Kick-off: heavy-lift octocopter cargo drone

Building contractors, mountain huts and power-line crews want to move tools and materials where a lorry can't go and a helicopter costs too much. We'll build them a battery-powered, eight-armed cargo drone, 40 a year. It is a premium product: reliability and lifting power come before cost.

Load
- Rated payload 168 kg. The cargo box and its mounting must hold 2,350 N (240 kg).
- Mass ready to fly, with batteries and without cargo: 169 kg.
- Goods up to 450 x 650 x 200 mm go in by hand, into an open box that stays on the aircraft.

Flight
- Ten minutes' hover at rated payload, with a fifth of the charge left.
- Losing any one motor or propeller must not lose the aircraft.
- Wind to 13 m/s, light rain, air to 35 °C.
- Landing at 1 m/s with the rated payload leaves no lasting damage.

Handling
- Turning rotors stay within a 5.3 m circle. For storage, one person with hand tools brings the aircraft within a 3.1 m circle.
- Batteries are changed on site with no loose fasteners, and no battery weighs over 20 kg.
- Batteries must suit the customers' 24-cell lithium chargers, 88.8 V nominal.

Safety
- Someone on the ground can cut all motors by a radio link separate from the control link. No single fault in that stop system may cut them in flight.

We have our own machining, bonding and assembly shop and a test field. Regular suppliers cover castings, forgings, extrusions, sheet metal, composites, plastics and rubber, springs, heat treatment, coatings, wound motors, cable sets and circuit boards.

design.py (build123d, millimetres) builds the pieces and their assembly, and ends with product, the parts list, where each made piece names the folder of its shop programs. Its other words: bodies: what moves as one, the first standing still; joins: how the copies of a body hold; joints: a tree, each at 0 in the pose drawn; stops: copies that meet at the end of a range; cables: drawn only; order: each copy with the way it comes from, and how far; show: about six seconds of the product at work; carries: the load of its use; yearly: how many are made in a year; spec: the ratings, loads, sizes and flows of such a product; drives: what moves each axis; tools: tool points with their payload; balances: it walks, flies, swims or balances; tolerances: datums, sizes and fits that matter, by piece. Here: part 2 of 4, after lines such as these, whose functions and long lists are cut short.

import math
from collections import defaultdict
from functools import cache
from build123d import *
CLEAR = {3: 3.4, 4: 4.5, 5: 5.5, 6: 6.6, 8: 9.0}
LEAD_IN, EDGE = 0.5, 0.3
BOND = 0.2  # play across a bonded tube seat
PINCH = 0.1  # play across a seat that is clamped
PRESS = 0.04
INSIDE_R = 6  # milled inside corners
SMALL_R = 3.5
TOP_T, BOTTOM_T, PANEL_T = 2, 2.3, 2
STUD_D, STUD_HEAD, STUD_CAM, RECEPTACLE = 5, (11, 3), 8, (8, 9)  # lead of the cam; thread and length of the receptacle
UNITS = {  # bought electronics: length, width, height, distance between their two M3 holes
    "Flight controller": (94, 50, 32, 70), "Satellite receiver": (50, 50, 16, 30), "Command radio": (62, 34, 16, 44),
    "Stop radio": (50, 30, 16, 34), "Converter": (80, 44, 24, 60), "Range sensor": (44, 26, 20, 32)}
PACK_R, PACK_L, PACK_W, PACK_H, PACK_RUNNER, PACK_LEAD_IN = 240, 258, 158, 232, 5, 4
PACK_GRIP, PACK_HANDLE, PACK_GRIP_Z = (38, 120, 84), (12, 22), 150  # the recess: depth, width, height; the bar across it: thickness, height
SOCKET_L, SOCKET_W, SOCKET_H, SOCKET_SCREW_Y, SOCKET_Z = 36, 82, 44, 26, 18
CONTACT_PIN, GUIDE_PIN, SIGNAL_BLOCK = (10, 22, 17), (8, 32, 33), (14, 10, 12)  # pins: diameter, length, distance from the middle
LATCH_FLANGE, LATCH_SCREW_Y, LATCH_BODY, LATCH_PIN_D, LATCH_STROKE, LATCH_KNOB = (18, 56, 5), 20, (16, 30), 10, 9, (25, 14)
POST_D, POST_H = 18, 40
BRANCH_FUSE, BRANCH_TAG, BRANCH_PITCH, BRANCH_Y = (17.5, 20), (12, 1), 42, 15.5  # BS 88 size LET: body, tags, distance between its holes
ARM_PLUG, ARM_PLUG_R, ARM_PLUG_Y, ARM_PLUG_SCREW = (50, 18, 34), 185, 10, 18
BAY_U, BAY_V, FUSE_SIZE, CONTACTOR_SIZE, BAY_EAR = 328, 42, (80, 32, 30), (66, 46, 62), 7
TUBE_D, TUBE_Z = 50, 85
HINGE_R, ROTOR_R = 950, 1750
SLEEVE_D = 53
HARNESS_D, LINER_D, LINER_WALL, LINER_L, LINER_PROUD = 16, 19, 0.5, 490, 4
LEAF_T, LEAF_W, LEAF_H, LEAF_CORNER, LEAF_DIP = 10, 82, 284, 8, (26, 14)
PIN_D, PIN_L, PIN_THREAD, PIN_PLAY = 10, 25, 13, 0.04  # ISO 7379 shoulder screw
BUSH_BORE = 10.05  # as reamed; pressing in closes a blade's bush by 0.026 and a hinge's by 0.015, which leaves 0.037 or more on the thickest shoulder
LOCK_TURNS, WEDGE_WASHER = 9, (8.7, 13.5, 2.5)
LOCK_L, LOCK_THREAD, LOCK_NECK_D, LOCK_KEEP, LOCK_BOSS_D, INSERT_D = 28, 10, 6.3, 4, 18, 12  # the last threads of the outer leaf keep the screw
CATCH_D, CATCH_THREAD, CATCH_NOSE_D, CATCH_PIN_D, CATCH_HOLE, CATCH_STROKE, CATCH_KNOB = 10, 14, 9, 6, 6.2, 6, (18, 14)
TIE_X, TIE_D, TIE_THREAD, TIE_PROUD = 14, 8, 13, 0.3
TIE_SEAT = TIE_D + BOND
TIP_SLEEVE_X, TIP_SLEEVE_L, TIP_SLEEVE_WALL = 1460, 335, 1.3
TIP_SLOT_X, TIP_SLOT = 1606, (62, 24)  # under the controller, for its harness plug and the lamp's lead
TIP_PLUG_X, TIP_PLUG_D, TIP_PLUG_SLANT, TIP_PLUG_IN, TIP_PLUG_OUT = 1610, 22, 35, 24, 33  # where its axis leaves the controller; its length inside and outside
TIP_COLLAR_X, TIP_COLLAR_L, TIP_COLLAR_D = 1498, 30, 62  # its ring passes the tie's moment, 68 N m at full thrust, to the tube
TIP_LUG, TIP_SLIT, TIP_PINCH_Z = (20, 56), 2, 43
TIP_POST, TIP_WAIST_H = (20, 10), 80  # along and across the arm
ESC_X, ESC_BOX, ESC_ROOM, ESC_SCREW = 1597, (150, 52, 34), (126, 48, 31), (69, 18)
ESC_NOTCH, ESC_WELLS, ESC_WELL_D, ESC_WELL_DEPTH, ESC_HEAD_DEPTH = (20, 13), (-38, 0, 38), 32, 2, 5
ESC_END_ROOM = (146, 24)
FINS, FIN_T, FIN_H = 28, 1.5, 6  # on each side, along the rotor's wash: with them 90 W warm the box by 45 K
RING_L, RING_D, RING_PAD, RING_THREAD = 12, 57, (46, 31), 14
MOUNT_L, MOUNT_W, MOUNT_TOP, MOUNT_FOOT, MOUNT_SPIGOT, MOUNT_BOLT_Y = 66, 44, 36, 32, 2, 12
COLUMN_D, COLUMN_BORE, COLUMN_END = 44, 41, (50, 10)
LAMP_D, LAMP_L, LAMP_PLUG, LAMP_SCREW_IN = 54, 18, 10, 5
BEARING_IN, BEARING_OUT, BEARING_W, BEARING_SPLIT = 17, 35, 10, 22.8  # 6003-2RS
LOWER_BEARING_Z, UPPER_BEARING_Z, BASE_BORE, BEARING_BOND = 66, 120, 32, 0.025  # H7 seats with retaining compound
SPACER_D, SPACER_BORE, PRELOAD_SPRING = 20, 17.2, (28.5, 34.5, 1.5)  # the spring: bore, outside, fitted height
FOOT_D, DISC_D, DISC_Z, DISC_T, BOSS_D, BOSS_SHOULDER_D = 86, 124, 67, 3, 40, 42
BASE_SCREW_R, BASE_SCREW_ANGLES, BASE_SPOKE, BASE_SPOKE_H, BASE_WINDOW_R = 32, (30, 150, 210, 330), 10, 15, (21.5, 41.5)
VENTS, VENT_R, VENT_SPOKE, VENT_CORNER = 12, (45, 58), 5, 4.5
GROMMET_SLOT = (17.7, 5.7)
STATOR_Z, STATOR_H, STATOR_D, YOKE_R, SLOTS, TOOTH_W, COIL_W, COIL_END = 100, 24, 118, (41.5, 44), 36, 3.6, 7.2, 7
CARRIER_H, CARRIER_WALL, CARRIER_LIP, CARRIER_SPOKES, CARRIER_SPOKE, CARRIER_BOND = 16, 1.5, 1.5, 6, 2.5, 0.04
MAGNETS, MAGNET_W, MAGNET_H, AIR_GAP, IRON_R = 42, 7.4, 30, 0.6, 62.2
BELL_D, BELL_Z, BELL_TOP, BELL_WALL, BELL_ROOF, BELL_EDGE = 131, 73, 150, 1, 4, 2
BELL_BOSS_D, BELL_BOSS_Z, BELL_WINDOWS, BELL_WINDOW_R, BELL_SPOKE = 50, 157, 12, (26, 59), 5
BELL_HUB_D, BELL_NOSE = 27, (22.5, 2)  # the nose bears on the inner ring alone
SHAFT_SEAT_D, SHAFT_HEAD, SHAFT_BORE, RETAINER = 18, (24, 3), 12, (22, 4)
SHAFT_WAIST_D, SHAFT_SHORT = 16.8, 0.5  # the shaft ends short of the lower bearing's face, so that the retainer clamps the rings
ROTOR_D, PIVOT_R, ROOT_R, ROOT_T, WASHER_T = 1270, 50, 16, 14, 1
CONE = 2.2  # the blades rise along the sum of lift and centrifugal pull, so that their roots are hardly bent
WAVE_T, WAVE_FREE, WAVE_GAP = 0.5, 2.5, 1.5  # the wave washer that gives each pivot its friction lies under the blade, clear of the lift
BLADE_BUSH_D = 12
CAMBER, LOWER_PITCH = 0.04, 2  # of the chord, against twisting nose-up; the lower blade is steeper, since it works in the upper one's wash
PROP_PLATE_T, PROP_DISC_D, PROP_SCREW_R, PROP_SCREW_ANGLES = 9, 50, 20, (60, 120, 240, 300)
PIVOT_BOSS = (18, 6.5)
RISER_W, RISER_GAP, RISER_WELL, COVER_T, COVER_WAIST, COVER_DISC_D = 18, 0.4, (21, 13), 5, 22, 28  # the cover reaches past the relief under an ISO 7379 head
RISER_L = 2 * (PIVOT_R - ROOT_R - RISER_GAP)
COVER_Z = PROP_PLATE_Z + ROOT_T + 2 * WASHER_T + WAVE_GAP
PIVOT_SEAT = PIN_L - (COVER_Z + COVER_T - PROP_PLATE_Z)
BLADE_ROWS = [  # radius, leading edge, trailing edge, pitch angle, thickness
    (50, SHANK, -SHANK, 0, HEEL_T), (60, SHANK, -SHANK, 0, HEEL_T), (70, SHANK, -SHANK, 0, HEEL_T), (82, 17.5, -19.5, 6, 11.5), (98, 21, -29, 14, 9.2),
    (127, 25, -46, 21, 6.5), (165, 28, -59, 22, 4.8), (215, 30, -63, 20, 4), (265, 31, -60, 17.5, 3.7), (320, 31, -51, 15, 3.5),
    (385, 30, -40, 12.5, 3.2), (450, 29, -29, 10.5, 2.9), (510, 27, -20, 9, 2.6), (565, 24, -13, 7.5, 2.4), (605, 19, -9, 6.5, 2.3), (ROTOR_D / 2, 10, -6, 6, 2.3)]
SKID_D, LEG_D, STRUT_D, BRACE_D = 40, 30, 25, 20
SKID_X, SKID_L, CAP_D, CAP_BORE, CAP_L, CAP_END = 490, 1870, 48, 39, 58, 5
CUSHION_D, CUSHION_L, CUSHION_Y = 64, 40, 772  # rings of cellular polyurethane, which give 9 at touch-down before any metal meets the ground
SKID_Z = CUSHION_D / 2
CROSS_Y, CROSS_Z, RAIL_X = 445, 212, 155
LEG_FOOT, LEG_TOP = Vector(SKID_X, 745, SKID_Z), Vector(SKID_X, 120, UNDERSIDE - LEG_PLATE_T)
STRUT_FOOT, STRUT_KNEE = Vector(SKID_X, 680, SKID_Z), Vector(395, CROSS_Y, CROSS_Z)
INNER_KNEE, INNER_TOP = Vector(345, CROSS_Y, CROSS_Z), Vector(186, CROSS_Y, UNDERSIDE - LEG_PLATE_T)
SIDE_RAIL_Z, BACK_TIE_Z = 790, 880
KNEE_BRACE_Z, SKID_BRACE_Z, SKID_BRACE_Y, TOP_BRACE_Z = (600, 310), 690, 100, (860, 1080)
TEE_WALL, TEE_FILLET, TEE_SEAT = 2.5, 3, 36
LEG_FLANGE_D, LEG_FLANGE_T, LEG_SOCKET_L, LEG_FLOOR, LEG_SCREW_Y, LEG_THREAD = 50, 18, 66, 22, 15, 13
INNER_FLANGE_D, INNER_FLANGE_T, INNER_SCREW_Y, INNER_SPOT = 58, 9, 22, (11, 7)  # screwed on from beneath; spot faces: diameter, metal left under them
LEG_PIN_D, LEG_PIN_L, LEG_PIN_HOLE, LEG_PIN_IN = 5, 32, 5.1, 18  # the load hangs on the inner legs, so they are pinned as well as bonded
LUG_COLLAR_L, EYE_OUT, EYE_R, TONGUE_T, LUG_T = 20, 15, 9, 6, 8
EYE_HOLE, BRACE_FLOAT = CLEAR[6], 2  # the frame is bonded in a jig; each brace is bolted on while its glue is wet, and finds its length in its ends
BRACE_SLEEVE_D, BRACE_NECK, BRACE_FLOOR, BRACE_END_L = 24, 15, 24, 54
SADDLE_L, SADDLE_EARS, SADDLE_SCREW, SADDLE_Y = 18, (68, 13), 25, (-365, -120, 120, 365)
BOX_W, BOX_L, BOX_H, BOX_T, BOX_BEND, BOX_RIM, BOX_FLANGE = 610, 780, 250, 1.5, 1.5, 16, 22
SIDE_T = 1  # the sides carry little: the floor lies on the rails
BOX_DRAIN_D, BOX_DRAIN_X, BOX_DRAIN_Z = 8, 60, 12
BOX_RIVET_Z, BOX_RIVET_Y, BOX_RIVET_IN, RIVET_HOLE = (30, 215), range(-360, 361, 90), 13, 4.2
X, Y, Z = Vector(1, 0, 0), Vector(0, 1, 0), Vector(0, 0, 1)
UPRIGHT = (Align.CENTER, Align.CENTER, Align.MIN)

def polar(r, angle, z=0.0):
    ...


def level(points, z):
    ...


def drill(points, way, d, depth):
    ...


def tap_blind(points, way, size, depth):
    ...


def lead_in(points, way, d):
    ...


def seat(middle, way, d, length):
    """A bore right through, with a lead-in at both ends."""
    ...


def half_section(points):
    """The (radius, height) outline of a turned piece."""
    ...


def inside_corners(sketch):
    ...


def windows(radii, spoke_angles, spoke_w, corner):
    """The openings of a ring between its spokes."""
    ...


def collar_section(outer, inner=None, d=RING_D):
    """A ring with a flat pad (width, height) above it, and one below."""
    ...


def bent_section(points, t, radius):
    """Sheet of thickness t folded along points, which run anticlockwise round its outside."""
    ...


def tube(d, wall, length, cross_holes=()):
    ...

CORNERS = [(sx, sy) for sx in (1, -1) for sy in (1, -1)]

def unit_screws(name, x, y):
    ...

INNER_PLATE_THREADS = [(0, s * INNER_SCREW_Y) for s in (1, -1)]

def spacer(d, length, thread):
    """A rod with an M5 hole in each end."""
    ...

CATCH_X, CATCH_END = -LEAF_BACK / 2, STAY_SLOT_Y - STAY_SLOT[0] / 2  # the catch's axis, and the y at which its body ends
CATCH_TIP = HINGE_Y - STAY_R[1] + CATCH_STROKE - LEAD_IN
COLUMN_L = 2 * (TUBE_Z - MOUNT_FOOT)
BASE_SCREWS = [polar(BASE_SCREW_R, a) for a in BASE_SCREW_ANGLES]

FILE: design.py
MOUNT_BOLTS = [(0, s * MOUNT_BOLT_Y) for s in (1, -1)]


@cache
def make_tip_sleeve():
    with BuildPart() as sleeve:
        with BuildSketch(Plane.YZ):
            Circle(SLEEVE_D / 2)
            Circle(SLEEVE_D / 2 - TIP_SLEEVE_WALL, mode=Mode.SUBTRACT)
        extrude(amount=TIP_SLEEVE_L)
        with BuildSketch():
            with Locations((TIP_SLOT_X - TIP_SLEEVE_X, 0)):
                SlotOverall(*TIP_SLOT)
        extrude(amount=SLEEVE_D, mode=Mode.SUBTRACT)
        drill([(ROTOR_R - TIP_SLEEVE_X, s * MOUNT_BOLT_Y, SLEEVE_D / 2) for s in (1, -1)], -Z, 6, SLEEVE_D)
        drill([(TIP_SLEEVE_L - LAMP_SCREW_IN, 0, 0)], Y, CLEAR[3], SLEEVE_D)
    return sleeve.part


@cache
def make_tip_tie():
    """Both collars and the post between them in one piece: 68 N m at full thrust strain the post with 100 MPa."""
    with BuildPart() as tie:
        with BuildSketch(Plane.YZ) as outline:
            Rectangle(TIP_POST[1], 2 * TUBE_Z)
            with Locations(Pos(0, TUBE_Z), Pos(0, -TUBE_Z) * Rot(0, 0, 180)):
                Circle(TIP_COLLAR_D / 2)
                Rectangle(*TIP_LUG, align=(Align.CENTER, Align.MIN))
            fillet(inside_corners(outline.sketch_local), INSIDE_R)
        extrude(amount=TIP_COLLAR_L / 2, both=True)
        with BuildSketch(Plane.XZ):
            with Locations(*[(s * (TIP_POST[0] + TIP_COLLAR_L) / 2, 0) for s in (1, -1)]):
                SlotOverall(TIP_WAIST_H, TIP_COLLAR_L, rotation=90)
        extrude(amount=TIP_POST[1], both=True, mode=Mode.SUBTRACT)
        for s in (1, -1):
            seat((0, 0, s * TUBE_Z), X, SLEEVE_D + PINCH, TIP_COLLAR_L)
            with Locations((0, 0, s * (TUBE_Z + TIP_LUG[1] / 2))):
                Box(TIP_COLLAR_L, TIP_SLIT, TIP_LUG[1], mode=Mode.SUBTRACT)
            drill([(0, 0, s * (TUBE_Z + TIP_PINCH_Z))], Y, CLEAR[6], TIP_LUG[0] / 2)
            drill([(0, 0, s * (TUBE_Z + TIP_PINCH_Z))], -Y, 6, TIP_LUG[0] / 2)
    return tie.part


@cache
def make_box_ring():
    with BuildPart() as ring:
        extrude(collar_section(RING_PAD), RING_L / 2, both=True)
        seat((0, 0, 0), X, SLEEVE_D + BOND, RING_L)
        drill([(0, s * ESC_SCREW[1], RING_PAD[1]) for s in (1, -1)], -Z, 4, RING_THREAD)
    return ring.part


ESC_SCREWS = [(sx * ESC_SCREW[0], sy * ESC_SCREW[1]) for sx, sy in CORNERS]
FIN_PITCH = (ESC_BOX[0] - FIN_T) / (FINS - 1)


@cache
def make_controller_box():
    """Heat sink and cover of a speed controller, which is bonded into it from below."""
    length, width, height = ESC_BOX
    with BuildPart() as box:
        with BuildSketch():
            Rectangle(length, width)
            with GridLocations(FIN_PITCH, 0, FINS, 1):
                Rectangle(FIN_T, width + 2 * FIN_H)
        extrude(amount=height)
        with BuildSketch():
            RectangleRounded(*ESC_ROOM[:2], INSIDE_R)
            RectangleRounded(*ESC_END_ROOM, INSIDE_R)
        extrude(amount=ESC_ROOM[2], mode=Mode.SUBTRACT)
        with Locations((length / 2, 0, 0)):
            Box(length - ESC_ROOM[0] + 2, *ESC_NOTCH, align=UPRIGHT, mode=Mode.SUBTRACT)
        drill([(x, 0, height) for x in ESC_WELLS], -Z, ESC_WELL_D, ESC_WELL_DEPTH)
        drill([(*p, height) for p in ESC_SCREWS], -Z, 8, ESC_HEAD_DEPTH)
        drill([(*p, 0) for p in ESC_SCREWS], Z, CLEAR[4], height)
    return box.part


@cache
def make_motor_mount():
    with BuildPart() as mount:
        extrude(collar_section((MOUNT_W, MOUNT_TOP)), MOUNT_L / 2, both=True)
        extrude(collar_section((MOUNT_W, MOUNT_TOP), (MOUNT_W, MOUNT_FOOT)), COLUMN_END[0] / 2, both=True)
        for z, d, way in ((MOUNT_TOP, BEARING_OUT - PINCH, 1), (-MOUNT_FOOT, COLUMN_BORE - PINCH, -1)):
            with BuildSketch(Plane.XY.offset(z)):
                Circle(d / 2)
            extrude(amount=way * MOUNT_SPIGOT)
        seat((0, 0, 0), X, SLEEVE_D + BOND, MOUNT_L)
        drill(level(MOUNT_BOLTS, -MOUNT_FOOT), -Z, TIE_SEAT, MOUNT_SPIGOT)
        drill(level(MOUNT_BOLTS, -MOUNT_FOOT), Z, CLEAR[5], MOUNT_FOOT + MOUNT_TOP + MOUNT_SPIGOT)
        drill(BASE_SCREWS, Z, 5, MOUNT_TOP)
    return mount.part


def column_outline():
    end, bore = COLUMN_L / 2, COLUMN_BORE / 2
    half = [(COLUMN_D / 2, end - COLUMN_END[1] - 10), (COLUMN_END[0] / 2, end - COLUMN_END[1]), (COLUMN_END[0] / 2, end), (bore + LEAD_IN, end), (bore, end - LEAD_IN)]
    return [(r, -z) for r, z in reversed(half)] + half


@cache
def make_motor_column():
    with BuildPart() as column:
        revolve(half_section(column_outline()), Axis.Z)
    return column.part


@cache
def make_column_rod():
    """Inside the column, between the mounts. Its screws take 3 N m and no more, since they clamp across the sleeves."""
    return spacer(TIE_D, COLUMN_L, TIE_THREAD)


# ================================================================ motor
BOSS_TOP = UPPER_BEARING_Z + BEARING_W
SPRING_SEAT = LOWER_BEARING_Z + BEARING_W + PRELOAD_SPRING[2]
MAGNET_Z = STATOR_Z + (STATOR_H - MAGNET_H) / 2
CARRIER_Z, SPOKE_TOP = STATOR_Z - CARRIER_LIP, MOUNT_TOP + BASE_SPOKE_H


def motor_base_outline():
    bore, boss, disc_top = (BEARING_OUT + BEARING_BOND) / 2, (BOSS_D - CARRIER_BOND) / 2, DISC_Z + DISC_T
    return [(bore + LEAD_IN, MOUNT_TOP), (FOOT_D / 2, MOUNT_TOP), (FOOT_D / 2, DISC_Z), (DISC_D / 2, DISC_Z), (DISC_D / 2, disc_top), (BOSS_SHOULDER_D / 2, disc_top),
            (BOSS_SHOULDER_D / 2, CARRIER_Z), (boss, CARRIER_Z), (boss, BOSS_TOP - LEAD_IN), (boss - LEAD_IN, BOSS_TOP), (bore + LEAD_IN, BOSS_TOP), (bore, BOSS_TOP - LEAD_IN),
            (bore, UPPER_BEARING_Z), (BASE_BORE / 2, UPPER_BEARING_Z), (BASE_BORE / 2, SPRING_SEAT), (bore, SPRING_SEAT), (bore, MOUNT_TOP + LEAD_IN)]


def vents():
    return windows(VENT_R, [360 / VENTS * (k + 0.5) for k in range(VENTS)], VENT_SPOKE, VENT_CORNER)


@cache
def make_motor_base():
    with BuildPart() as base:
        revolve(half_section(motor_base_outline()), Axis.Z)
        extrude(windows(BASE_WINDOW_R, BASE_SCREW_ANGLES, BASE_SPOKE, 5.5), DISC_Z + DISC_T, dir=Z, mode=Mode.SUBTRACT)
        extrude(vents(), DISC_Z + DISC_T, dir=Z, mode=Mode.SUBTRACT)
        with BuildSketch(Plane.XY.offset(SPOKE_TOP)):
            Circle(BASE_WINDOW_R[1])
            Circle(BASE_WINDOW_R[0], mode=Mode.SUBTRACT)
        extrude(amount=DISC_Z + DISC_T - SPOKE_TOP, mode=Mode.SUBTRACT)
        drill(BASE_SCREWS, Z, CLEAR[5], SPOKE_TOP)
    return base.part


def stator_carrier_outline():
    bore, rim, lip = BOSS_D / 2, YOKE_R[0] - CARRIER_BOND / 2, YOKE_R[0] + CARRIER_LIP
    return [(bore + EDGE, 0), (lip, 0), (lip, CARRIER_LIP), (rim, CARRIER_LIP), (rim, CARRIER_H - EDGE), (rim - EDGE, CARRIER_H), (bore, CARRIER_H), (bore, EDGE)]


CARRIER_WINDOW_R = (BOSS_D / 2 + CARRIER_WALL, YOKE_R[0] - CARRIER_WALL)


@cache
def make_stator_carrier():
    """A spoked wheel between the base's boss and the ring of laminations, which stops on its lip."""
    with BuildPart() as carrier:
        revolve(half_section(stator_carrier_outline()), Axis.Z)
        extrude(windows(CARRIER_WINDOW_R, range(0, 360, 360 // CARRIER_SPOKES), CARRIER_SPOKE, SMALL_R), CARRIER_H, dir=Z, mode=Mode.SUBTRACT)
    return carrier.part


@cache
def make_grommet():
    """Fills the vent that the phase leads pass."""
    vent = vents().faces().sort_by(Axis.X)[0]
    with BuildPart() as grommet:
        with BuildSketch():
            add(vent)
            with Locations((-sum(VENT_R) / 2, 0)):
                SlotOverall(*GROMMET_SLOT, rotation=90, mode=Mode.SUBTRACT)
        extrude(amount=DISC_T)
    return grommet.part


def motor_bell_outline():
    out, roof, bore = BELL_D / 2, BELL_TOP - BELL_ROOF, SHAFT_SEAT_D / 2
    inside, shoulder = out - BELL_WALL, MAGNET_Z + MAGNET_H
    return [(inside + LEAD_IN, BELL_Z), (out, BELL_Z), (out, BELL_TOP - BELL_EDGE), (out - BELL_EDGE, BELL_TOP), (BELL_BOSS_D / 2, BELL_TOP), (BELL_BOSS_D / 2, BELL_BOSS_Z),
            (bore + LEAD_IN, BELL_BOSS_Z), (bore, BELL_BOSS_Z - LEAD_IN), (bore, BOSS_TOP), (BELL_NOSE[0] / 2, BOSS_TOP), (BELL_NOSE[0] / 2, BOSS_TOP + BELL_NOSE[1]),
            (BELL_HUB_D / 2, BOSS_TOP + BELL_NOSE[1]), (BELL_HUB_D / 2, roof), (inside - 1, roof), (inside - 1, shoulder), (inside, shoulder), (inside, BELL_Z + LEAD_IN)]


PROP_SCREWS = [polar(PROP_SCREW_R, a) for a in PROP_SCREW_ANGLES]


@cache
def make_motor_bell():
    with BuildPart() as bell:
        revolve(half_section(motor_bell_outline()), Axis.Z)
        extrude(windows(BELL_WINDOW_R, [360 / BELL_WINDOWS * (k + 0.5) for k in range(BELL_WINDOWS)], BELL_SPOKE, 4.2), BELL_TOP, dir=Z, mode=Mode.SUBTRACT)
        drill(PROP_SCREWS, Z, 5, BELL_BOSS_Z)
    return bell.part


SHAFT_THREAD, JOURNAL_D, SHAFT_PRESS_D = 14, BEARING_IN + 0.01, SHAFT_SEAT_D + PRESS  # all ground; the journals are k5
SHAFT_END, SHAFT_STEP, SHAFT_TAPER = LOWER_BEARING_Z + SHAFT_SHORT, BOSS_TOP + 1, 2
SPACER_Z, SPACER_L = LOWER_BEARING_Z + BEARING_W, UPPER_BEARING_Z - LOWER_BEARING_Z - BEARING_W


def motor_shaft_outline():
    """No shoulder at the upper bearing, where a hub moment of 48 N m gives 130 MPa: the bell's hub is the stop, and a taper leads into its seat."""
    journal, waist, seat_r, head, top = JOURNAL_D / 2, SHAFT_WAIST_D / 2, SHAFT_PRESS_D / 2, (SHAFT_HEAD[0] - PINCH) / 2, BELL_BOSS_Z + SHAFT_HEAD[1]
    return [(6 / 2, SHAFT_END), (journal - LEAD_IN, SHAFT_END), (journal, SHAFT_END + LEAD_IN), (journal, SPACER_Z), (waist, SPACER_Z + SHAFT_TAPER),
            (waist, UPPER_BEARING_Z - SHAFT_TAPER), (journal, UPPER_BEARING_Z), (journal, SHAFT_STEP), (seat_r, SHAFT_STEP + SHAFT_TAPER),
            (seat_r, BELL_BOSS_Z), (head, BELL_BOSS_Z), (head, top - LEAD_IN), (head - LEAD_IN, top), (SHAFT_BORE / 2, top),
            (SHAFT_BORE / 2, SHAFT_END + SHAFT_THREAD), (6 / 2, SHAFT_END + SHAFT_THREAD)]


@cache
def make_bearing_spacer():
    """Between the inner rings: the retainer's screw clamps both, and the bell's hub, against the shaft's head."""
    return tube(SPACER_D, (SPACER_D - SPACER_BORE) / 2, SPACER_L)


@cache
def make_motor_shaft():
    with BuildPart() as shaft:
        revolve(half_section(motor_shaft_outline()), Axis.Z)
    return shaft.part


def retainer_outline():
    out, t = RETAINER[0] / 2, RETAINER[1]
    return [(CLEAR[6] / 2, 0), (out, 0), (out, t - LEAD_IN), (out - LEAD_IN, t), (CLEAR[6] / 2, t)]


@cache
def make_retainer():
    with BuildPart() as retainer:
        revolve(half_section(retainer_outline()), Axis.Z)
    return retainer.part

# ================================================================ propeller
@cache
def make_propeller_hub():
    riser_top = COVER_Z - BELL_BOSS_Z
    with BuildPart() as hub:
        with BuildSketch() as plate:
            SlotCenterToCenter(2 * PIVOT_R, 2 * ROOT_R)
            Circle(PROP_DISC_D / 2)
            fillet(inside_corners(plate.sketch_local), INSIDE_R)
        extrude(amount=PROP_PLATE_T)
        Box(RISER_L, RISER_W, riser_top, align=UPRIGHT)
        with BuildSketch():
            with Locations((PIVOT_R, 0), (-PIVOT_R, 0)):
                Circle(PIVOT_BOSS[0] / 2)
        extrude(amount=-PIVOT_BOSS[1])
        drill([(0, 0, 0)], Z, SHAFT_HEAD[0], SHAFT_HEAD[1] + 0.5)
        lead_in([(0, 0, 0)], Z, SHAFT_HEAD[0])
        drill([(s * RISER_WELL[0], 0, riser_top) for s in (1, -1)], -Z, RISER_WELL[1], riser_top - PROP_PLATE_T)
        drill([(s * PIVOT_R, 0, PROP_PLATE_T) for s in (1, -1)], -Z, 8, PROP_PLATE_T + PIVOT_BOSS[1])
        drill([(s * PIVOT_R, 0, PROP_PLATE_T) for s in (1, -1)], -Z, PIN_D, PIVOT_SEAT)
        drill(PROP_SCREWS, Z, CLEAR[5], PROP_PLATE_T)
        tap_blind([(0, 0, riser_top)], -Z, 6, 13)
    return hub.part


@cache
def make_propeller_cover():
    with BuildPart() as cover:
        with BuildSketch() as outline:
            Rectangle(2 * PIVOT_R, COVER_WAIST)
            Circle(COVER_DISC_D / 2)
            with Locations((PIVOT_R, 0), (-PIVOT_R, 0)):
                Circle(ROOT_R)
            fillet(inside_corners(outline.sketch_local), 12)
        extrude(amount=COVER_T)
        drill([(s * PIVOT_R, 0, 0) for s in (1, -1)], Z, PIN_D, COVER_T)
        drill([(0, 0, 0)], Z, CLEAR[6], COVER_T)
    return cover.part


def aerofoil(row, hand):
    """The upper and the lower curve of a blade's section, each from the leading to the trailing edge."""
    radius, lead, trail, pitch, thick = row
    wing, rise, curves = min(1, max(0, (radius - BLADE_ROWS[2][0]) / 60)), (radius - PIVOT_R) * math.tan(math.radians(CONE)), []
    pitch += wing * LOWER_PITCH * (hand > 0)
    for side in (1, -1):
        points = []
        for k in range(13):
            s = (1 - math.cos(math.pi * k / 12)) / 2
            y, oval = lead + (trail - lead) * s, 2 * math.sqrt(s * (1 - s))
            half = thick / 2 * oval * (1 - wing + wing * (1.27 - 0.9 * s + 0.1 * s * s))
            camber = wing * CAMBER * (lead - trail) * oval ** 2
            points.append((radius - PIVOT_R, hand * y, rise + y * math.tan(math.radians(pitch)) + camber + side * half))
        curves.append(Edge.make_spline([Vector(p) for p in points], parameters=list(range(13))))
    return curves


def blade_skin(hand):
    sections = [Face(Wire(aerofoil(row, hand))) for row in BLADE_ROWS]
    with BuildPart() as skin:
        loft(sections)
    return skin.part


def blade_root(t=ROOT_T):
    """A slice of a ball, so that it draws from both dies."""
    with BuildPart() as root:
        Sphere(ROOT_R, rotation=(0, 0, 180))
        Box(2 * ROOT_R + 1, 2 * ROOT_R + 1, t, mode=Mode.INTERSECT)
    return root.part


def blade(hand):
    """One piece from eye to tip, forged, milled, polished and paired by its moment within 0.2 g m. At 409 kg and 20 m/s it bears 20 +/- 57 MPa at most, at radius 130;
    at top speed the eye takes 7.4 kN and the tip twists by 0.6 degrees; flutter lies at 4,000 rpm."""
    skin, root = blade_skin(hand), blade_root()
    with BuildPart() as piece:
        add(skin)
        add(root)
        seat((0, 0, 0), Z, BLADE_BUSH_D, ROOT_T)
    return piece.part


BLADE_BUSH_L = ROOT_T - 0.4


def blade_bush_outline():
    bore, out, end = BUSH_BORE / 2, (BLADE_BUSH_D + PRESS) / 2, BLADE_BUSH_L / 2
    return [(bore, -end), (out, -end), (out, end - EDGE), (out - EDGE, end), (bore + EDGE, end), (bore, end - EDGE)]


@cache
def make_blade_bush():
    with BuildPart() as bush:
        revolve(half_section(blade_bush_outline()), Axis.Z)
    return bush.part


@cache
def make_upper_blade():
    return blade(-1)  # clockwise from above


@cache
def make_lower_blade():
    return blade(1)  # the upper blade mirrored: it turns anticlockwise, so that the torques of a pair cancel


# ================================================================ landing frame
def on_line(a, b, z):
    return a + (b - a) * ((z - a.Z) / (b.Z - a.Z))


TEES = {  # the tube that runs through, the tube that branches off, the angle between them
    "Foot tee": (SKID_D, LEG_D, (LEG_TOP - LEG_FOOT).get_angle(-Y)),
    "Strut tee": (SKID_D, STRUT_D, (STRUT_KNEE - STRUT_FOOT).get_angle(-Y)),
    "Knee tee": (LEG_D, STRUT_D, (STRUT_FOOT - STRUT_KNEE).get_angle(X)),
    "Inner tee": (LEG_D, STRUT_D, (INNER_TOP - INNER_KNEE).get_angle(-X)),
    "Side tee": (LEG_D, STRUT_D, (LEG_TOP - LEG_FOOT).get_angle(-Y)),
    "Square tee": (LEG_D, STRUT_D, 90)}


def tee_sizes(name):
    """Outer radii of run and branch, the run's two ends, and the floor and the mouth of the branch's seat."""
    run_d, branch_d, angle = TEES[name]
    run, branch, a = run_d / 2 + TEE_WALL, branch_d / 2 + TEE_WALL, math.radians(angle)
    start = round(min(run / math.tan(a) - branch / math.sin(a) - 9, -branch * math.sin(a) - 3))
    end = round(run / math.tan(a) + branch / math.sin(a) + TEE_FILLET / math.tan(a / 2) + 6)
    floor = math.ceil((run_d / 2 + 2 + branch_d / 2 * math.cos(a)) / math.sin(a))
    return run, branch, start, end, floor, floor + TEE_SEAT


FLOORS = {name: tee_sizes(name)[4] for name in TEES}
TEE_PIN = polar(FLOORS["Inner tee"] + LEG_PIN_IN, TEES["Inner tee"][2])


def tee(name):
    run_d, branch_d, angle = TEES[name]
    run, branch, start, end, floor, mouth = tee_sizes(name)
    way = polar(1, angle)
    with BuildPart() as piece:
        with BuildSketch(Plane((start, 0, 0), x_dir=-Y, z_dir=X)):
            Circle(run)
        extrude(amount=end - start)
        with BuildSketch(Plane((0, 0, 0), x_dir=Z.cross(way), z_dir=way)):
            Circle(branch)
        extrude(amount=mouth)
        fillet([e for e in piece.edges() if e.geom_type not in (GeomType.LINE, GeomType.CIRCLE)], TEE_FILLET)
        seat(((start + end) / 2, 0, 0), X, run_d + BOND, end - start)
        drill([way * mouth], -way, branch_d + BOND, TEE_SEAT)
        lead_in([way * mouth], -way, branch_d + BOND)
    return piece.part


@cache
def make_foot_tee():
    return tee("Foot tee")


@cache
def make_strut_tee():
    return tee("Strut tee")


@cache
def make_knee_tee():
    return tee("Knee tee")


@cache
def make_inner_tee():
    plain = tee("Inner tee")
    with BuildPart() as piece:
        add(plain)
        drill([TEE_PIN + Z * STRUT_D], -Z, LEG_PIN_HOLE, 2 * STRUT_D)
    return piece.part


@cache
def make_side_tee():
    return tee("Side tee")


@cache
def make_square_tee():
    return tee("Square tee")


LEG_LEAN, INNER_LEAN = (LEG_TOP - LEG_FOOT).get_angle(Z), (INNER_TOP - INNER_KNEE).get_angle(Z)


def leg_socket_outline(d, lean, flange_d, flange_t):
    """The turned blank, before its face is milled aslant through the origin."""
    bore, out, start = (d + BOND) / 2, d / 2 + TEE_WALL, -math.ceil(flange_d / 2 * math.tan(math.radians(lean)) + 1)
    return [(0, start), (flange_d / 2, start), (flange_d / 2, flange_t), (out, flange_t + 4), (out, LEG_SOCKET_L - LEAD_IN), (out - LEAD_IN, LEG_SOCKET_L),
            (bore + LEAD_IN, LEG_SOCKET_L), (bore, LEG_SOCKET_L - LEAD_IN), (bore, LEG_FLOOR), (0, LEG_FLOOR)]


MAIN_SOCKET, INNER_SOCKET = (LEG_D, LEG_LEAN, LEG_FLANGE_D, LEG_FLANGE_T), (STRUT_D, INNER_LEAN, INNER_FLANGE_D, INNER_FLANGE_T)


@cache
def make_main_socket():
    down = Z.rotate(Axis.Y, LEG_LEAN)
    with BuildPart() as socket:
        revolve(half_section(leg_socket_outline(*MAIN_SOCKET)), Axis.Z)
        split(bisect_by=Plane((0, 0, 0), z_dir=down))
        tap_blind([(0, s * LEG_SCREW_Y, 0) for s in (1, -1)], down, 6, LEG_THREAD)
    return socket.part


INNER_DOWN = Z.rotate(Axis.Y, INNER_LEAN)
INNER_SPOTS = [Vector(p) + INNER_DOWN * INNER_SPOT[1] for p in INNER_PLATE_THREADS]


@cache
def make_inner_socket():
    with BuildPart() as socket:
        revolve(half_section(leg_socket_outline(*INNER_SOCKET)), Axis.Z)
        split(bisect_by=Plane((0, 0, 0), z_dir=INNER_DOWN))
        drill(INNER_SPOTS, INNER_DOWN, INNER_SPOT[0], INNER_FLANGE_T)
        drill(INNER_SPOTS, -INNER_DOWN, CLEAR[6], INNER_FLANGE_T)
        drill([(0, STRUT_D, LEG_FLOOR + LEG_PIN_IN)], -Y, LEG_PIN_HOLE, 2 * STRUT_D)
    return socket.part


def eye_offset(d):
    return d / 2 + TEE_WALL + EYE_OUT


def lug_collar(d):
    with BuildPart() as collar:
        with BuildSketch() as outline:
            Circle(d / 2 + TEE_WALL)
            with Locations((0, -TONGUE_T / 2)):
                Rectangle(eye_offset(d) + EYE_R, LUG_T, align=(Align.MIN, Align.MAX))
            fillet(inside_corners(outline.sketch_local), SMALL_R)
        extrude(amount=LUG_COLLAR_L / 2, both=True)
        seat((0, 0, 0), Z, d + BOND, LUG_COLLAR_L)
        drill([(eye_offset(d), -TONGUE_T / 2, 0)], -Y, 6, LUG_T)
    return collar.part


@cache
def make_skid_collar():
    return lug_collar(SKID_D)


@cache
def make_leg_collar():
    return lug_collar(LEG_D)


@cache
def make_inner_collar():
    return lug_collar(STRUT_D)


def brace_end_outline():
    bore, out = (BRACE_D + BOND) / 2, BRACE_SLEEVE_D / 2
    return [(0, -EYE_R), (EYE_R - 3, -EYE_R), (EYE_R, 3 - EYE_R), (EYE_R, BRACE_NECK), (out, BRACE_FLOOR - 2), (out, BRACE_END_L), (bore + LEAD_IN, BRACE_END_L),
            (bore, BRACE_END_L - LEAD_IN), (bore, BRACE_FLOOR), (0, BRACE_FLOOR)]


@cache
def make_brace_end():
    with BuildPart() as end:
        revolve(half_section(brace_end_outline()), Axis.Z)
        with Locations(*[(0, s * (TONGUE_T + EYE_R) / 2, -EYE_R) for s in (1, -1)]):
            Box(BRACE_SLEEVE_D, EYE_R, EYE_R + BRACE_NECK, align=UPRIGHT, mode=Mode.SUBTRACT)
        drill([(0, EYE_R, 0)], -Y, EYE_HOLE, 2 * EYE_R)
    return end.part


@cache
def make_rail_saddle():
    """Holds the box down on a rail from beneath; the floor lies on the rails along its whole length."""
    with BuildPart() as saddle:
        with BuildSketch() as outline:
            Circle(STRUT_D / 2 + TEE_WALL)
            with Locations((0, STRUT_D / 2)):
                Rectangle(*SADDLE_EARS, align=(Align.CENTER, Align.MAX))
                Rectangle(*SADDLE_EARS, align=(Align.CENTER, Align.MIN), mode=Mode.SUBTRACT)
            fillet(inside_corners(outline.sketch_local), INSIDE_R)
            SlotCenterPoint((0, STRUT_D / 2), (0, 0), STRUT_D + BOND, mode=Mode.SUBTRACT)
        extrude(amount=SADDLE_L / 2, both=True)
        drill([(s * SADDLE_SCREW, STRUT_D / 2, 0) for s in (1, -1)], -Y, 8, SADDLE_EARS[1] + 1)
    return saddle.part


def corner_point(p, sx, sy):
    return Vector(sx * p.X, sy * p.Y, p.Z)


def brace_ends(name, sx, sy):
    """For both ends of a brace: the point that it aims at on its member, that member's direction and its diameter."""
    leg = lambda z, y: (corner_point(on_line(LEG_FOOT, LEG_TOP, z), sx, y), corner_point(LEG_TOP - LEG_FOOT, sx, y).normalized(), LEG_D)
    inner = lambda z, y: (corner_point(on_line(INNER_KNEE, INNER_TOP, z), sx, y), corner_point(INNER_TOP - INNER_KNEE, sx, y).normalized(), STRUT_D)
    return {"Knee brace": (leg(KNEE_BRACE_Z[0], sy), inner(KNEE_BRACE_Z[1], sy)),
            "Skid brace": (leg(SKID_BRACE_Z, sy), (Vector(sx * SKID_X, sy * SKID_BRACE_Y, SKID_Z), Y, SKID_D)),
            "Top brace": (leg(TOP_BRACE_Z[0], -1), inner(TOP_BRACE_Z[1], 1))}[name]


def brace_eyes(name, sx=1, sy=1):
    """For both ends of a brace: its bolt's centre, its collar's centre, the brace's direction and the bolt's."""
    (a, *_), (b, *_) = ends = brace_ends(name, sx, sy)
    eyes = []
    for (point, member, d), way in zip(ends, ((b - a).normalized(), (a - b).normalized())):
        bolt = member.cross(way)
        eye = point + way * (eye_offset(d) / bolt.length)
        outward = eyes[0][3] if eyes else Vector(sx, 2 * sy, 0)
        eyes.append((eye, point + member * (eye - point).dot(member), way, bolt.normalized() * math.copysign(1, bolt.dot(outward))))
    return eyes


SIDE_NODE, BACK_NODE = on_line(LEG_FOOT, LEG_TOP, SIDE_RAIL_Z), on_line(LEG_FOOT, LEG_TOP, BACK_TIE_Z)
# Landing at 1 m/s with the rated 168 kg strains the rails with 420 MPa, the struts with 340 and the cross bars with 290; with 240 kg the rails reach their yield of 500.
FRAME_TUBES = {  # diameter, wall, length between the floors of its seats
    "Skid": (SKID_D, 1, SKID_L),
    "Main leg": (LEG_D, 1, int((LEG_TOP - LEG_FOOT).length - FLOORS["Foot tee"] - LEG_FLOOR)),
    "Inner leg": (STRUT_D, 1.2, int((INNER_TOP - INNER_KNEE).length - FLOORS["Inner tee"] - LEG_FLOOR)),
    "Strut": (STRUT_D, 1.5, int((STRUT_KNEE - STRUT_FOOT).length - FLOORS["Strut tee"] - FLOORS["Knee tee"])),
    "Cross bar": (LEG_D, 2, 2 * (STRUT_KNEE.X + tee_sizes("Knee tee")[3])),
    "Box rail": (STRUT_D, 3, 2 * (CROSS_Y - FLOORS["Square tee"])),
    "Side rail": (STRUT_D, 0.8, int(2 * (SIDE_NODE.Y - FLOORS["Side tee"]))),
    "Back tie": (STRUT_D, 0.8, 2 * (SKID_X - FLOORS["Square tee"])),
    **{name: (BRACE_D, 1, int((brace_eyes(name)[0][0] - brace_eyes(name)[1][0]).length - 2 * (BRACE_FLOOR + BRACE_FLOAT))) for name in ("Knee brace", "Skid brace", "Top brace")}}
INNER_LEG_PIN = ((INNER_TOP - INNER_KNEE).length - FLOORS["Inner tee"] - LEG_FLOOR) / 2 - LEG_PIN_IN  # from the tube's middle
INNER_LEG_HOLES = [(FRAME_TUBES["Inner leg"][2] / 2 + s * INNER_LEG_PIN, LEG_PIN_HOLE) for s in (-1, 1)]


@cache
def make_skid():
    return tube(*FRAME_TUBES["Skid"])


@cache
def make_main_leg():
    return tube(*FRAME_TUBES["Main leg"])


@cache
def make_inner_leg():
    return tube(*FRAME_TUBES["Inner leg"], INNER_LEG_HOLES)


@cache
def make_strut():
    return tube(*FRAME_TUBES["Strut"])


@cache
def make_cross_bar():
    return tube(*FRAME_TUBES["Cross bar"])


@cache
def make_box_rail():
    return tube(*FRAME_TUBES["Box rail"])


@cache
def make_side_rail():
    return tube(*FRAME_TUBES["Side rail"])


@cache
def make_back_tie():
    return tube(*FRAME_TUBES["Back tie"])


@cache
def make_knee_brace():
    return tube(*FRAME_TUBES["Knee brace"])


@cache
def make_skid_brace():
    return tube(*FRAME_TUBES["Skid brace"])


@cache
def make_top_brace():
    return tube(*FRAME_TUBES["Top brace"])


# ================================================================ cargo box
BOX_Z = CROSS_Z + STRUT_D / 2
BOX_SCREWS = [(sx * RAIL_X + s * SADDLE_SCREW, y) for sx in (1, -1) for y in SADDLE_Y for s in (1, -1)]
BOX_RIVET_X = BOX_W / 2 - BOX_RIVET_IN
SIDE_HALF = BOX_L / 2 - BOX_T


@cache
def make_box_body():
    """Floor, front and back in one sheet, each wall with its rim turned in."""
    half = BOX_L / 2
    with BuildPart() as body:
        section = bent_section([(BOX_RIM - half, BOX_H), (-half, BOX_H), (-half, 0), (half, 0), (half, BOX_H), (half - BOX_RIM, BOX_H)], BOX_T, BOX_BEND)
        extrude(Plane.YZ * section, BOX_W / 2, both=True)
        drill([(*p, 0) for p in BOX_SCREWS], Z, CLEAR[8], BOX_T)
        drill([(s * BOX_RIVET_X, y, 0) for s in (1, -1) for y in BOX_RIVET_Y], Z, RIVET_HOLE, BOX_T)
        drill([(s * BOX_RIVET_X, -half, z) for s in (1, -1) for z in BOX_RIVET_Z], Y, RIVET_HOLE, BOX_L)
        drill([(s * BOX_DRAIN_X, -half, BOX_DRAIN_Z) for s in (1, -1)], Y, BOX_DRAIN_D, BOX_L)
    return body.part


@cache
def make_box_side():
    """Drawn lying on its outer face, with x along the box and y upward."""
    bend = SIDE_T + BOX_BEND
    with BuildPart() as side:
        with Locations((0, (BOX_T + BOX_H) / 2, 0)):
            Box(2 * (SIDE_HALF - bend), BOX_H - BOX_T - 2 * bend, SIDE_T, align=UPRIGHT)
        ends = bent_section([(-SIDE_HALF, BOX_FLANGE), (-SIDE_HALF, 0), (SIDE_HALF, 0), (SIDE_HALF, BOX_FLANGE)], SIDE_T, BOX_BEND)
        extrude(Plane.XZ.offset(-BOX_T - bend) * ends, BOX_H - BOX_T - 2 * bend, dir=Y)
        foot = bent_section([(BOX_T, BOX_FLANGE), (BOX_T, 0), (BOX_H / 2, 0)], SIDE_T, BOX_BEND)
        extrude(Plane.YZ * foot, SIDE_HALF - bend, both=True)
        rim = bent_section([(BOX_H / 2, 0), (BOX_H, 0), (BOX_H, BOX_RIM)], SIDE_T, BOX_BEND)
        extrude(Plane.YZ * rim, BOX_L / 2 - BOX_RIM - 0.5, both=True)
        drill([(x, BOX_T, BOX_RIVET_IN) for x in BOX_RIVET_Y], Y, RIVET_HOLE, SIDE_T)
        drill([(-SIDE_HALF, y, BOX_RIVET_IN) for y in BOX_RIVET_Z], X, RIVET_HOLE, 2 * SIDE_HALF)
    return side.part


# ================================================================ bought parts
# Every screw that has no lock nut or wedge washer goes in with medium thread locker.
CAP_HEADS = {3: (5.5, 3, 2.5), 4: (7, 4, 3), 5: (8.5, 5, 4), 6: (10, 6, 5), 8: (13, 8, 6)}  # ISO 4762: diameter, height, key
BUTTON_HEADS = {3: (5.7, 1.65, 2), 5: (9.5, 2.75, 3), 6: (10.5, 3.3, 4)}  # ISO 7380
WASHERS = {5: (5.3, 10, 1), 6: (6.4, 12, 1.6), 8: (8.4, 16, 1.6), 10: (10.5, 20, WASHER_T)}  # ISO 7089
WIDE_WASHERS = {5: (5.3, 15, 1.2), 8: (8.4, 24, 2)}  # ISO 7093
LOCK_NUTS = {5: (8, 4.7, 6.2), 6: (10, 5.2, 7)}  # ISO 7040: across flats, height of the hexagon, height


def socket_screw(outline, key, depth):
    with BuildPart() as screw:
        revolve(half_section(outline), Axis.Z)
        with BuildSketch(Plane.XY.offset(outline[-1][1])):
            RegularPolygon(key / 2, 6, major_radius=False)
        extrude(amount=-depth, mode=Mode.SUBTRACT)
    return screw.part


@cache
def make_cap_screw(size, length):
    d, h, key = CAP_HEADS[size]
    return socket_screw([(0, -length), (size / 2, -length), (size / 2, 0), (d / 2, 0), (d / 2, 0.9 * h), (0.45 * d, h), (0, h)], key, 0.55 * h)


@cache
def make_button_screw(size, length):
    d, h, key = BUTTON_HEADS[size]
    return socket_screw([(0, -length), (size / 2, -length), (size / 2, 0), (d / 2, 0), (d / 2, 0.15 * h), (0.43 * d, 0.5 * h), (0.25 * d, h), (0, h)], key, 0.6 * h)


@cache
def make_shoulder_screw():
    shank, tip = (PIN_D - PIN_PLAY) / 2, -PIN_L - PIN_THREAD
    return socket_screw([(0, tip), (4, tip), (4, -PIN_L), (shank, -PIN_L), (shank, 0), (8, 0), (8, 6), (7, 7), (0, 7)], 5, 4)


@cache
def make_lock_screw():
    (d, h, key), neck, start = CAP_HEADS[8], LOCK_NECK_D / 2, LOCK_THREAD - LOCK_L
    return socket_screw([(0, -LOCK_L), (4, -LOCK_L), (4, start), (neck, start), (neck, 0), (d / 2, 0), (d / 2, 0.9 * h), (0.45 * d, h), (0, h)], key, 0.55 * h)


@cache
def make_thread_insert():
    return tube(INSERT_D, (INSERT_D - 8) / 2, LEAF_T)


STUD_TIP = 1 - PANEL_T - RECEPTACLE[1]


@cache
def make_door_stud():
    d, h = STUD_HEAD
    return socket_screw([(0, STUD_TIP), (STUD_D / 2, STUD_TIP), (STUD_D / 2, 0), (d / 2, 0), (d / 2, h - 1), (d / 2 - 1, h), (0, h)], 4, h - 0.5)


@cache
def make_receptacle():
    return tube(RECEPTACLE[0], (RECEPTACLE[0] - STUD_D) / 2, RECEPTACLE[1])


PLUNGER_STEM = 4  # the plungers' springs, which press the pins out, lie round their stems


def plunger_pin(d, tip, end, knob):
    """The outline of a plunger's moving part along z: its pin is guided for 1.5 diameters below z = 0, and its knob rests on the body's end."""
    (knob_d, knob_l), stem, back = knob, PLUNGER_STEM / 2, -1.5 * d
    return [(0, tip), (0, -end - knob_l), (knob_d / 2, -end - knob_l), (knob_d / 2, -end - knob_l + 4), (knob_d / 4, -end - knob_l + 8), (knob_d / 4, -end), (stem, -end),
            (stem, back), (d / 2, back), (d / 2, tip - LEAD_IN), (d / 2 - LEAD_IN, tip)]


def plunger_bore(d, stroke, end):
    drill([(0, 0, 0)], -Z, d + PINCH, 1.5 * d + stroke)
    drill([(0, 0, 0)], -Z, PLUNGER_STEM + PINCH, end)


CATCH_SHOULDER = CATCH_END + LEAF_W / 2
CATCH_L = CATCH_SHOULDER + 5


@cache
def make_catch_body():
    with BuildPart() as body:
        nose, start = CATCH_NOSE_D / 2 - 0.05, CATCH_THREAD - CATCH_SHOULDER
        revolve(half_section([(0, 0), (nose, 0), (nose, start), (CATCH_D / 2, start), (CATCH_D / 2, -CATCH_SHOULDER), (0, -CATCH_SHOULDER)]), Axis.Z)
        with BuildSketch(Plane.XY.offset(-CATCH_L)):
            RegularPolygon(CATCH_D / 2 + 1, 6, major_radius=False)
        extrude(amount=CATCH_L - CATCH_SHOULDER)
        plunger_bore(CATCH_PIN_D, CATCH_STROKE, CATCH_L)
    return body.part


@cache
def make_catch_pin():
    with BuildPart() as pin:
        revolve(half_section(plunger_pin(CATCH_PIN_D, CATCH_TIP - CATCH_END, CATCH_L, CATCH_KNOB)), Axis.Z)
    return pin.part


@cache
def make_latch_body():
    with BuildPart() as body:
        with BuildSketch():
            SlotOverall(LATCH_FLANGE[1], LATCH_FLANGE[0], rotation=90)
        extrude(amount=-LATCH_FLANGE[2])
        Cylinder(LATCH_BODY[0] / 2, LATCH_BODY[1], align=(Align.CENTER, Align.CENTER, Align.MAX))
        plunger_bore(LATCH_PIN_D, LATCH_STROKE, LATCH_BODY[1])
        drill([(0, s * LATCH_SCREW_Y, 0) for s in (1, -1)], -Z, CLEAR[5], LATCH_FLANGE[2])
    return body.part


@cache
def make_latch_pin():
    """Its nose slopes outward, so that a pack pushes it down going in; it rises behind the pack, and is pulled by its knob from beneath."""
    with BuildPart() as pin:
        revolve(half_section(plunger_pin(LATCH_PIN_D, BOTTOM_T + LATCH_STROKE - LEAD_IN, LATCH_BODY[1], LATCH_KNOB)), Axis.Z)
        split(bisect_by=Plane((LATCH_PIN_D / 2, 0, BOTTOM_T), z_dir=-Z.rotate(Axis.Y, 42)))
    return pin.part


@cache
def make_washer(size):
    bore, out, t = WASHERS[size]
    return tube(out, (out - bore) / 2, t)


@cache
def make_wide_washer(size):
    bore, out, t = WIDE_WASHERS[size]
    return tube(out, (out - bore) / 2, t)


@cache
def make_wave_washer():  # drawn as a plain ring of its fitted height
    bore, out, _ = WASHERS[PIN_D]
    return tube(out, (out - bore) / 2, WAVE_GAP)


@cache
def make_preload_spring():  # drawn as a plain ring of its fitted height
    bore, out, height = PRELOAD_SPRING
    return tube(out, (out - bore) / 2, height)


@cache
def make_wedge_washer():  # a glued pair, drawn as one ring
    bore, out, t = WEDGE_WASHER
    return tube(out, (out - bore) / 2, t)


@cache
def make_lock_nut(size):
    flats, hexagon, height = LOCK_NUTS[size]
    with BuildPart() as nut:
        with BuildSketch():
            RegularPolygon(flats / 2, 6, major_radius=False)
        extrude(amount=hexagon)
        Cylinder(flats / 2 - 0.3, height, align=UPRIGHT)
        drill([(0, 0, 0)], Z, size, height)
    return nut.part


@cache
def make_leg_pin():
    with BuildPart() as pin:
        Cylinder(LEG_PIN_D / 2, LEG_PIN_L, align=UPRIGHT)
        chamfer(pin.edges().filter_by(GeomType.CIRCLE), LEAD_IN)
    return pin.part


@cache
def make_rivet():
    grip = BOX_T + SIDE_T
    with BuildPart() as rivet:
        revolve(half_section([(0, -grip - 2.4), (2.2, -grip - 1.7), (3.5, -grip), (2, -grip), (2, 0), (3.5, 0), (2.2, 1.7), (0, 2.4)]), Axis.Z)
    return rivet.part


@cache
def make_bearing_inner():
    return tube(BEARING_SPLIT, (BEARING_SPLIT - BEARING_IN) / 2, BEARING_W)


@cache
def make_bearing_outer():
    inside, land, out = BEARING_SPLIT / 2 + 0.05, BEARING_OUT / 2 - 2.7, BEARING_OUT / 2
    with BuildPart() as ring:
        revolve(half_section([(inside, 0.3), (land, 0.3), (land, 0), (out, 0), (out, BEARING_W), (land, BEARING_W), (land, BEARING_W - 0.3), (inside, BEARING_W - 0.3)]), Axis.Z)
    return ring.part


@cache
def make_stator_core():
    with BuildPart() as core:
        with BuildSketch():
            Circle(YOKE_R[1])
            with PolarLocations(YOKE_R[1] - 1, SLOTS):
                Rectangle(STATOR_D / 2 - YOKE_R[1], TOOTH_W, align=(Align.MIN, Align.CENTER))
            with PolarLocations(STATOR_D / 2 - 0.1, SLOTS):
                Rectangle(1.6, COIL_W, align=(Align.MAX, Align.CENTER))
            Circle(YOKE_R[0], mode=Mode.SUBTRACT)
        extrude(amount=STATOR_H)
    return core.part


@cache
def make_stator_winding():
    inner, outer = YOKE_R[1] + 1, STATOR_D / 2 - 2
    with BuildPart() as coil:
        with BuildSketch(Plane.YZ.offset(inner)):
            with Locations((0, STATOR_H / 2)):
                SlotOverall(STATOR_H + 2 * COIL_END, COIL_W, rotation=90)
                Rectangle(TOOTH_W, STATOR_H, mode=Mode.SUBTRACT)
        extrude(amount=outer - inner)
    with BuildPart() as winding:
        with PolarLocations(0, SLOTS):
            add(coil.part)
        revolve(half_section([(inner + 4, -COIL_END - 2), (outer - 2, -COIL_END - 2), (outer - 2, 1.5 - COIL_END), (inner + 4, 1.5 - COIL_END)]), Axis.Z)  # the ring that joins the phases
    return winding.part


@cache
def make_magnet_ring():
    with BuildPart() as ring:
        with BuildSketch():
            Circle(BELL_D / 2 - BELL_WALL - 0.04)
            Circle(IRON_R, mode=Mode.SUBTRACT)
            with PolarLocations(STATOR_D / 2 + AIR_GAP, MAGNETS):
                Rectangle(IRON_R - STATOR_D / 2, MAGNET_W, align=(Align.MIN, Align.CENTER))
        extrude(amount=MAGNET_H)
    return ring.part


PHASE_PLUG_OUT = 6  # the motor's keyed plug stands out of the box
ESC_LID_T, ESC_BOARD_T, ESC_CAPACITORS, ESC_CAPACITOR_D, ESC_SOCKET_WALL = 1.5, 5, [(x, y) for x in (-50, -31) for y in (11, -11)], 16, 2  # the board with its transistors
TIP_PLUG_WAY = X.rotate(Axis.Y, -TIP_PLUG_SLANT)  # into the controller
ESC_SOCKET = Vector(TIP_PLUG_X - ESC_X, 0, 0)
ESC_SOCKET_FLOOR = ESC_SOCKET + TIP_PLUG_WAY * TIP_PLUG_IN
TIP_PLUG_THREAD = 8


@cache
def make_speed_controller():
    """A coated board that lies against the box's roof, its capacitors and sockets, and the lid that seals the box."""
    with BuildPart() as controller:
        with Locations(Plane(ESC_SOCKET_FLOOR + TIP_PLUG_WAY * ESC_SOCKET_WALL, z_dir=-TIP_PLUG_WAY)):
            Cylinder(TIP_PLUG_D / 2 + ESC_SOCKET_WALL, 2 * TIP_PLUG_IN, align=UPRIGHT)
        split(bisect_by=Plane.XY)
        for z, t in ((0, ESC_LID_T), (ESC_ROOM[2] - ESC_BOARD_T, ESC_BOARD_T)):
            with BuildSketch(Plane.XY.offset(z)):
                RectangleRounded(ESC_ROOM[0] - 0.6, ESC_ROOM[1] - 0.6, INSIDE_R)
            extrude(amount=t)
        with Locations(*ESC_CAPACITORS):
            Cylinder(ESC_CAPACITOR_D / 2, ESC_ROOM[2], align=UPRIGHT)
        with Locations((ESC_BOX[0] / 2 + PHASE_PLUG_OUT, 0, 0)):
            Box(ESC_BOX[0] / 2 + PHASE_PLUG_OUT - ESC_ROOM[0] / 2 + INSIDE_R, ESC_NOTCH[0] - 0.6, ESC_NOTCH[1] - 0.6, align=(Align.MAX, Align.CENTER, Align.MIN))
        drill([ESC_SOCKET_FLOOR], -TIP_PLUG_WAY, TIP_PLUG_D, 2 * TIP_PLUG_IN)
    return controller.part


@cache
def make_harness_plug():  # its coupling ring is drawn in one with it
    """The harness leaves it straight along its axis, at z = 0."""
    r, length = TIP_PLUG_D / 2, TIP_PLUG_IN + TIP_PLUG_OUT
    with BuildPart() as plug:
        revolve(half_section([(0, 0), (HARNESS_D / 2 + 1, 0), (r, TIP_PLUG_THREAD), (r, length - LEAD_IN), (r - LEAD_IN, length), (0, length)]), Axis.Z)
    return plug.part


LAMP_PLUG_R, LAMP_THREAD = (SLEEVE_D - BOND) / 2 - TIP_SLEEVE_WALL, 8

@cache
def make_lamp():
    with BuildPart() as lamp:
        revolve(half_section([(0, -LAMP_PLUG), (LAMP_PLUG_R, -LAMP_PLUG), (LAMP_PLUG_R, 0), (LAMP_D / 2, 0), (LAMP_D / 2, LAMP_L), (0, LAMP_L)]), Axis.Z)
        fillet(lamp.edges().filter_by(GeomType.CIRCLE).sort_by(Axis.Z)[-1], 10)
        drill([(LAMP_PLUG_R, 0, -LAMP_SCREW_IN)], -X, 3, LAMP_THREAD)
    return lamp.part


@cache
def make_skid_cap():
    with BuildPart() as cap:
        revolve(half_section([(0, CAP_END), (CAP_D / 2 - 3, CAP_END), (CAP_D / 2, CAP_END - 3), (CAP_D / 2, CAP_END - CAP_L), (CAP_BORE / 2, CAP_END - CAP_L), (CAP_BORE / 2, 0), (0, 0)]), Axis.Z)
    return cap.part


@cache
def make_skid_cushion():
    with BuildPart() as cushion:
        add(tube(CUSHION_D, (CUSHION_D - CAP_BORE) / 2, CUSHION_L))
        fillet(cushion.edges().filter_by(GeomType.CIRCLE).group_by(SortBy.RADIUS)[-1], 4)
    return cushion.part


@cache
def make_tube_plug():  # its ribs are drawn as a plain stem, as they sit
    rib = LEG_D / 2 - FRAME_TUBES["Cross bar"][1] + 0.02
    with BuildPart() as plug:
        revolve(half_section([(0, -12), (rib, -12), (rib, 0), (LEG_D / 2, 0), (LEG_D / 2 - 2, 3), (0, 3)]), Axis.Z)
    return plug.part


def case(length, width, height, size, holes, depth=9):
    """The housing of a bought unit, with tapped holes in its underside."""
    with BuildPart() as unit:
        with BuildSketch():
            RectangleRounded(length, width, 4)
        extrude(amount=height)
        chamfer(unit.edges().group_by(Axis.Z)[-1], 1.5)
        drill([(*p, 0) for p in holes], Z, size, depth)
    return unit.part


def unit_holes(name):
    return unit_screws(name, 0, 0)


def bay_holes(size):
    return [(s * (size[0] / 2 - BAY_EAR), 0) for s in (1, -1)]


SOCKET_HOLES = [(0, s * SOCKET_SCREW_Y) for s in (1, -1)]


@cache
def make_unit(name):
    return case(*UNITS[name][:3], 3, unit_holes(name))


@cache
def make_fuse():
    return case(*FUSE_SIZE, 5, bay_holes(FUSE_SIZE), 11)


@cache
def make_contactor():
    return case(*CONTACTOR_SIZE, 5, bay_holes(CONTACTOR_SIZE), 11)


@cache
def make_pack_socket():
    """The pins are on this side, dead while the pack is out: the contactor's coil is fed through two of the short signal contacts, which the pack bridges, and
    which part 10 before the pins do. The insert floats by 2, and the two long cones find the pack before the contacts do."""
    housing, face = case(SOCKET_L, SOCKET_W, SOCKET_H, 5, SOCKET_HOLES, 11), Plane.YZ.offset(SOCKET_L / 2)
    with BuildPart() as socket:
        add(housing)
        for d, length, y in (CONTACT_PIN, GUIDE_PIN):
            with Locations(*[face * Pos(s * y, SOCKET_Z) for s in (1, -1)]):
                Cylinder(d / 2, length - d / 2, align=UPRIGHT)
                with Locations((0, 0, length - d / 2)):
                    Cone(d / 2, d / 2 - 2.5, d / 2, align=UPRIGHT)
        with Locations(face * Pos(0, SOCKET_Z)):
            Box(*SIGNAL_BLOCK, align=UPRIGHT)
    return socket.part


@cache
def make_battery_pack():
    """Its contacts lie deep in holes that no finger enters, and stay off until the socket bridges its interlock."""
    with BuildPart() as pack:
        Box(PACK_L, PACK_W, PACK_H, align=(Align.MIN, Align.CENTER, Align.MIN))
        chamfer(pack.edges().filter_by(lambda e: e.center().X < PACK_L - 1), PACK_LEAD_IN)
        with Locations(*[(0, s * LATCH_SCREW_Y, 0) for s in (1, -1)]):
            Box(PACK_L, 14, PACK_RUNNER, align=(Align.MIN, Align.CENTER, Align.MIN), mode=Mode.SUBTRACT)
        with Locations((PACK_L, 0, PACK_GRIP_Z)):
            Box(*PACK_GRIP, align=(Align.MAX, Align.CENTER, Align.CENTER), mode=Mode.SUBTRACT)
        with BuildSketch(Plane.XZ):
            with Locations((PACK_L - PACK_HANDLE[0] / 2, PACK_GRIP_Z)):
                RectangleRounded(*PACK_HANDLE, 5)
        extrude(amount=PACK_GRIP[1] / 2, both=True)
        for d, length, y in (CONTACT_PIN, GUIDE_PIN):
            drill([(0, s * y, SOCKET_Z) for s in (1, -1)], X, d + PINCH, length)
            lead_in([(0, s * y, SOCKET_Z) for s in (1, -1)], X, d + PINCH)
        with Locations(Plane.YZ * Pos(0, SOCKET_Z)):
            Box(*[size + BOND for size in SIGNAL_BLOCK], align=UPRIGHT, mode=Mode.SUBTRACT)
    return pack.part


ARM_PLUG_HOLES = [(s * ARM_PLUG_SCREW, 0) for s in (1, -1)]


@cache
def make_arm_plug():  # socket and plug are drawn mated, as one
    return case(*ARM_PLUG, 3, ARM_PLUG_HOLES)


@cache
def make_branch_fuse():
    (d, length), (tag_w, tag_t) = BRANCH_FUSE, BRANCH_TAG
    with BuildPart() as fuse:
        with Locations((BRANCH_PITCH / 2, 0, 0)):
            Box(BRANCH_PITCH + tag_w, tag_w, tag_t, align=UPRIGHT)
        with BuildSketch(Plane.YZ.offset(BRANCH_PITCH / 2)):
            with Locations((0, (d + tag_t) / 2)):
                Circle(d / 2)
        extrude(amount=length / 2, both=True)
        drill([(0, 0, 0), (BRANCH_PITCH, 0, 0)], Z, 6.4, tag_t)
    return fuse.part


STUD_L = 10


def stud_spacer(d, height):
    """An M5 stud below, an M5 hole above."""
    with BuildPart() as spacer:
        revolve(half_section([(0, -STUD_L), (2.5, -STUD_L), (2.5, 0), (d / 2, 0), (d / 2, height), (2.5, height), (2.5, height - STUD_L), (0, height - STUD_L)]), Axis.Z)
    return spacer.part


@cache
def make_insulator():
    return stud_spacer(POST_D, POST_H)
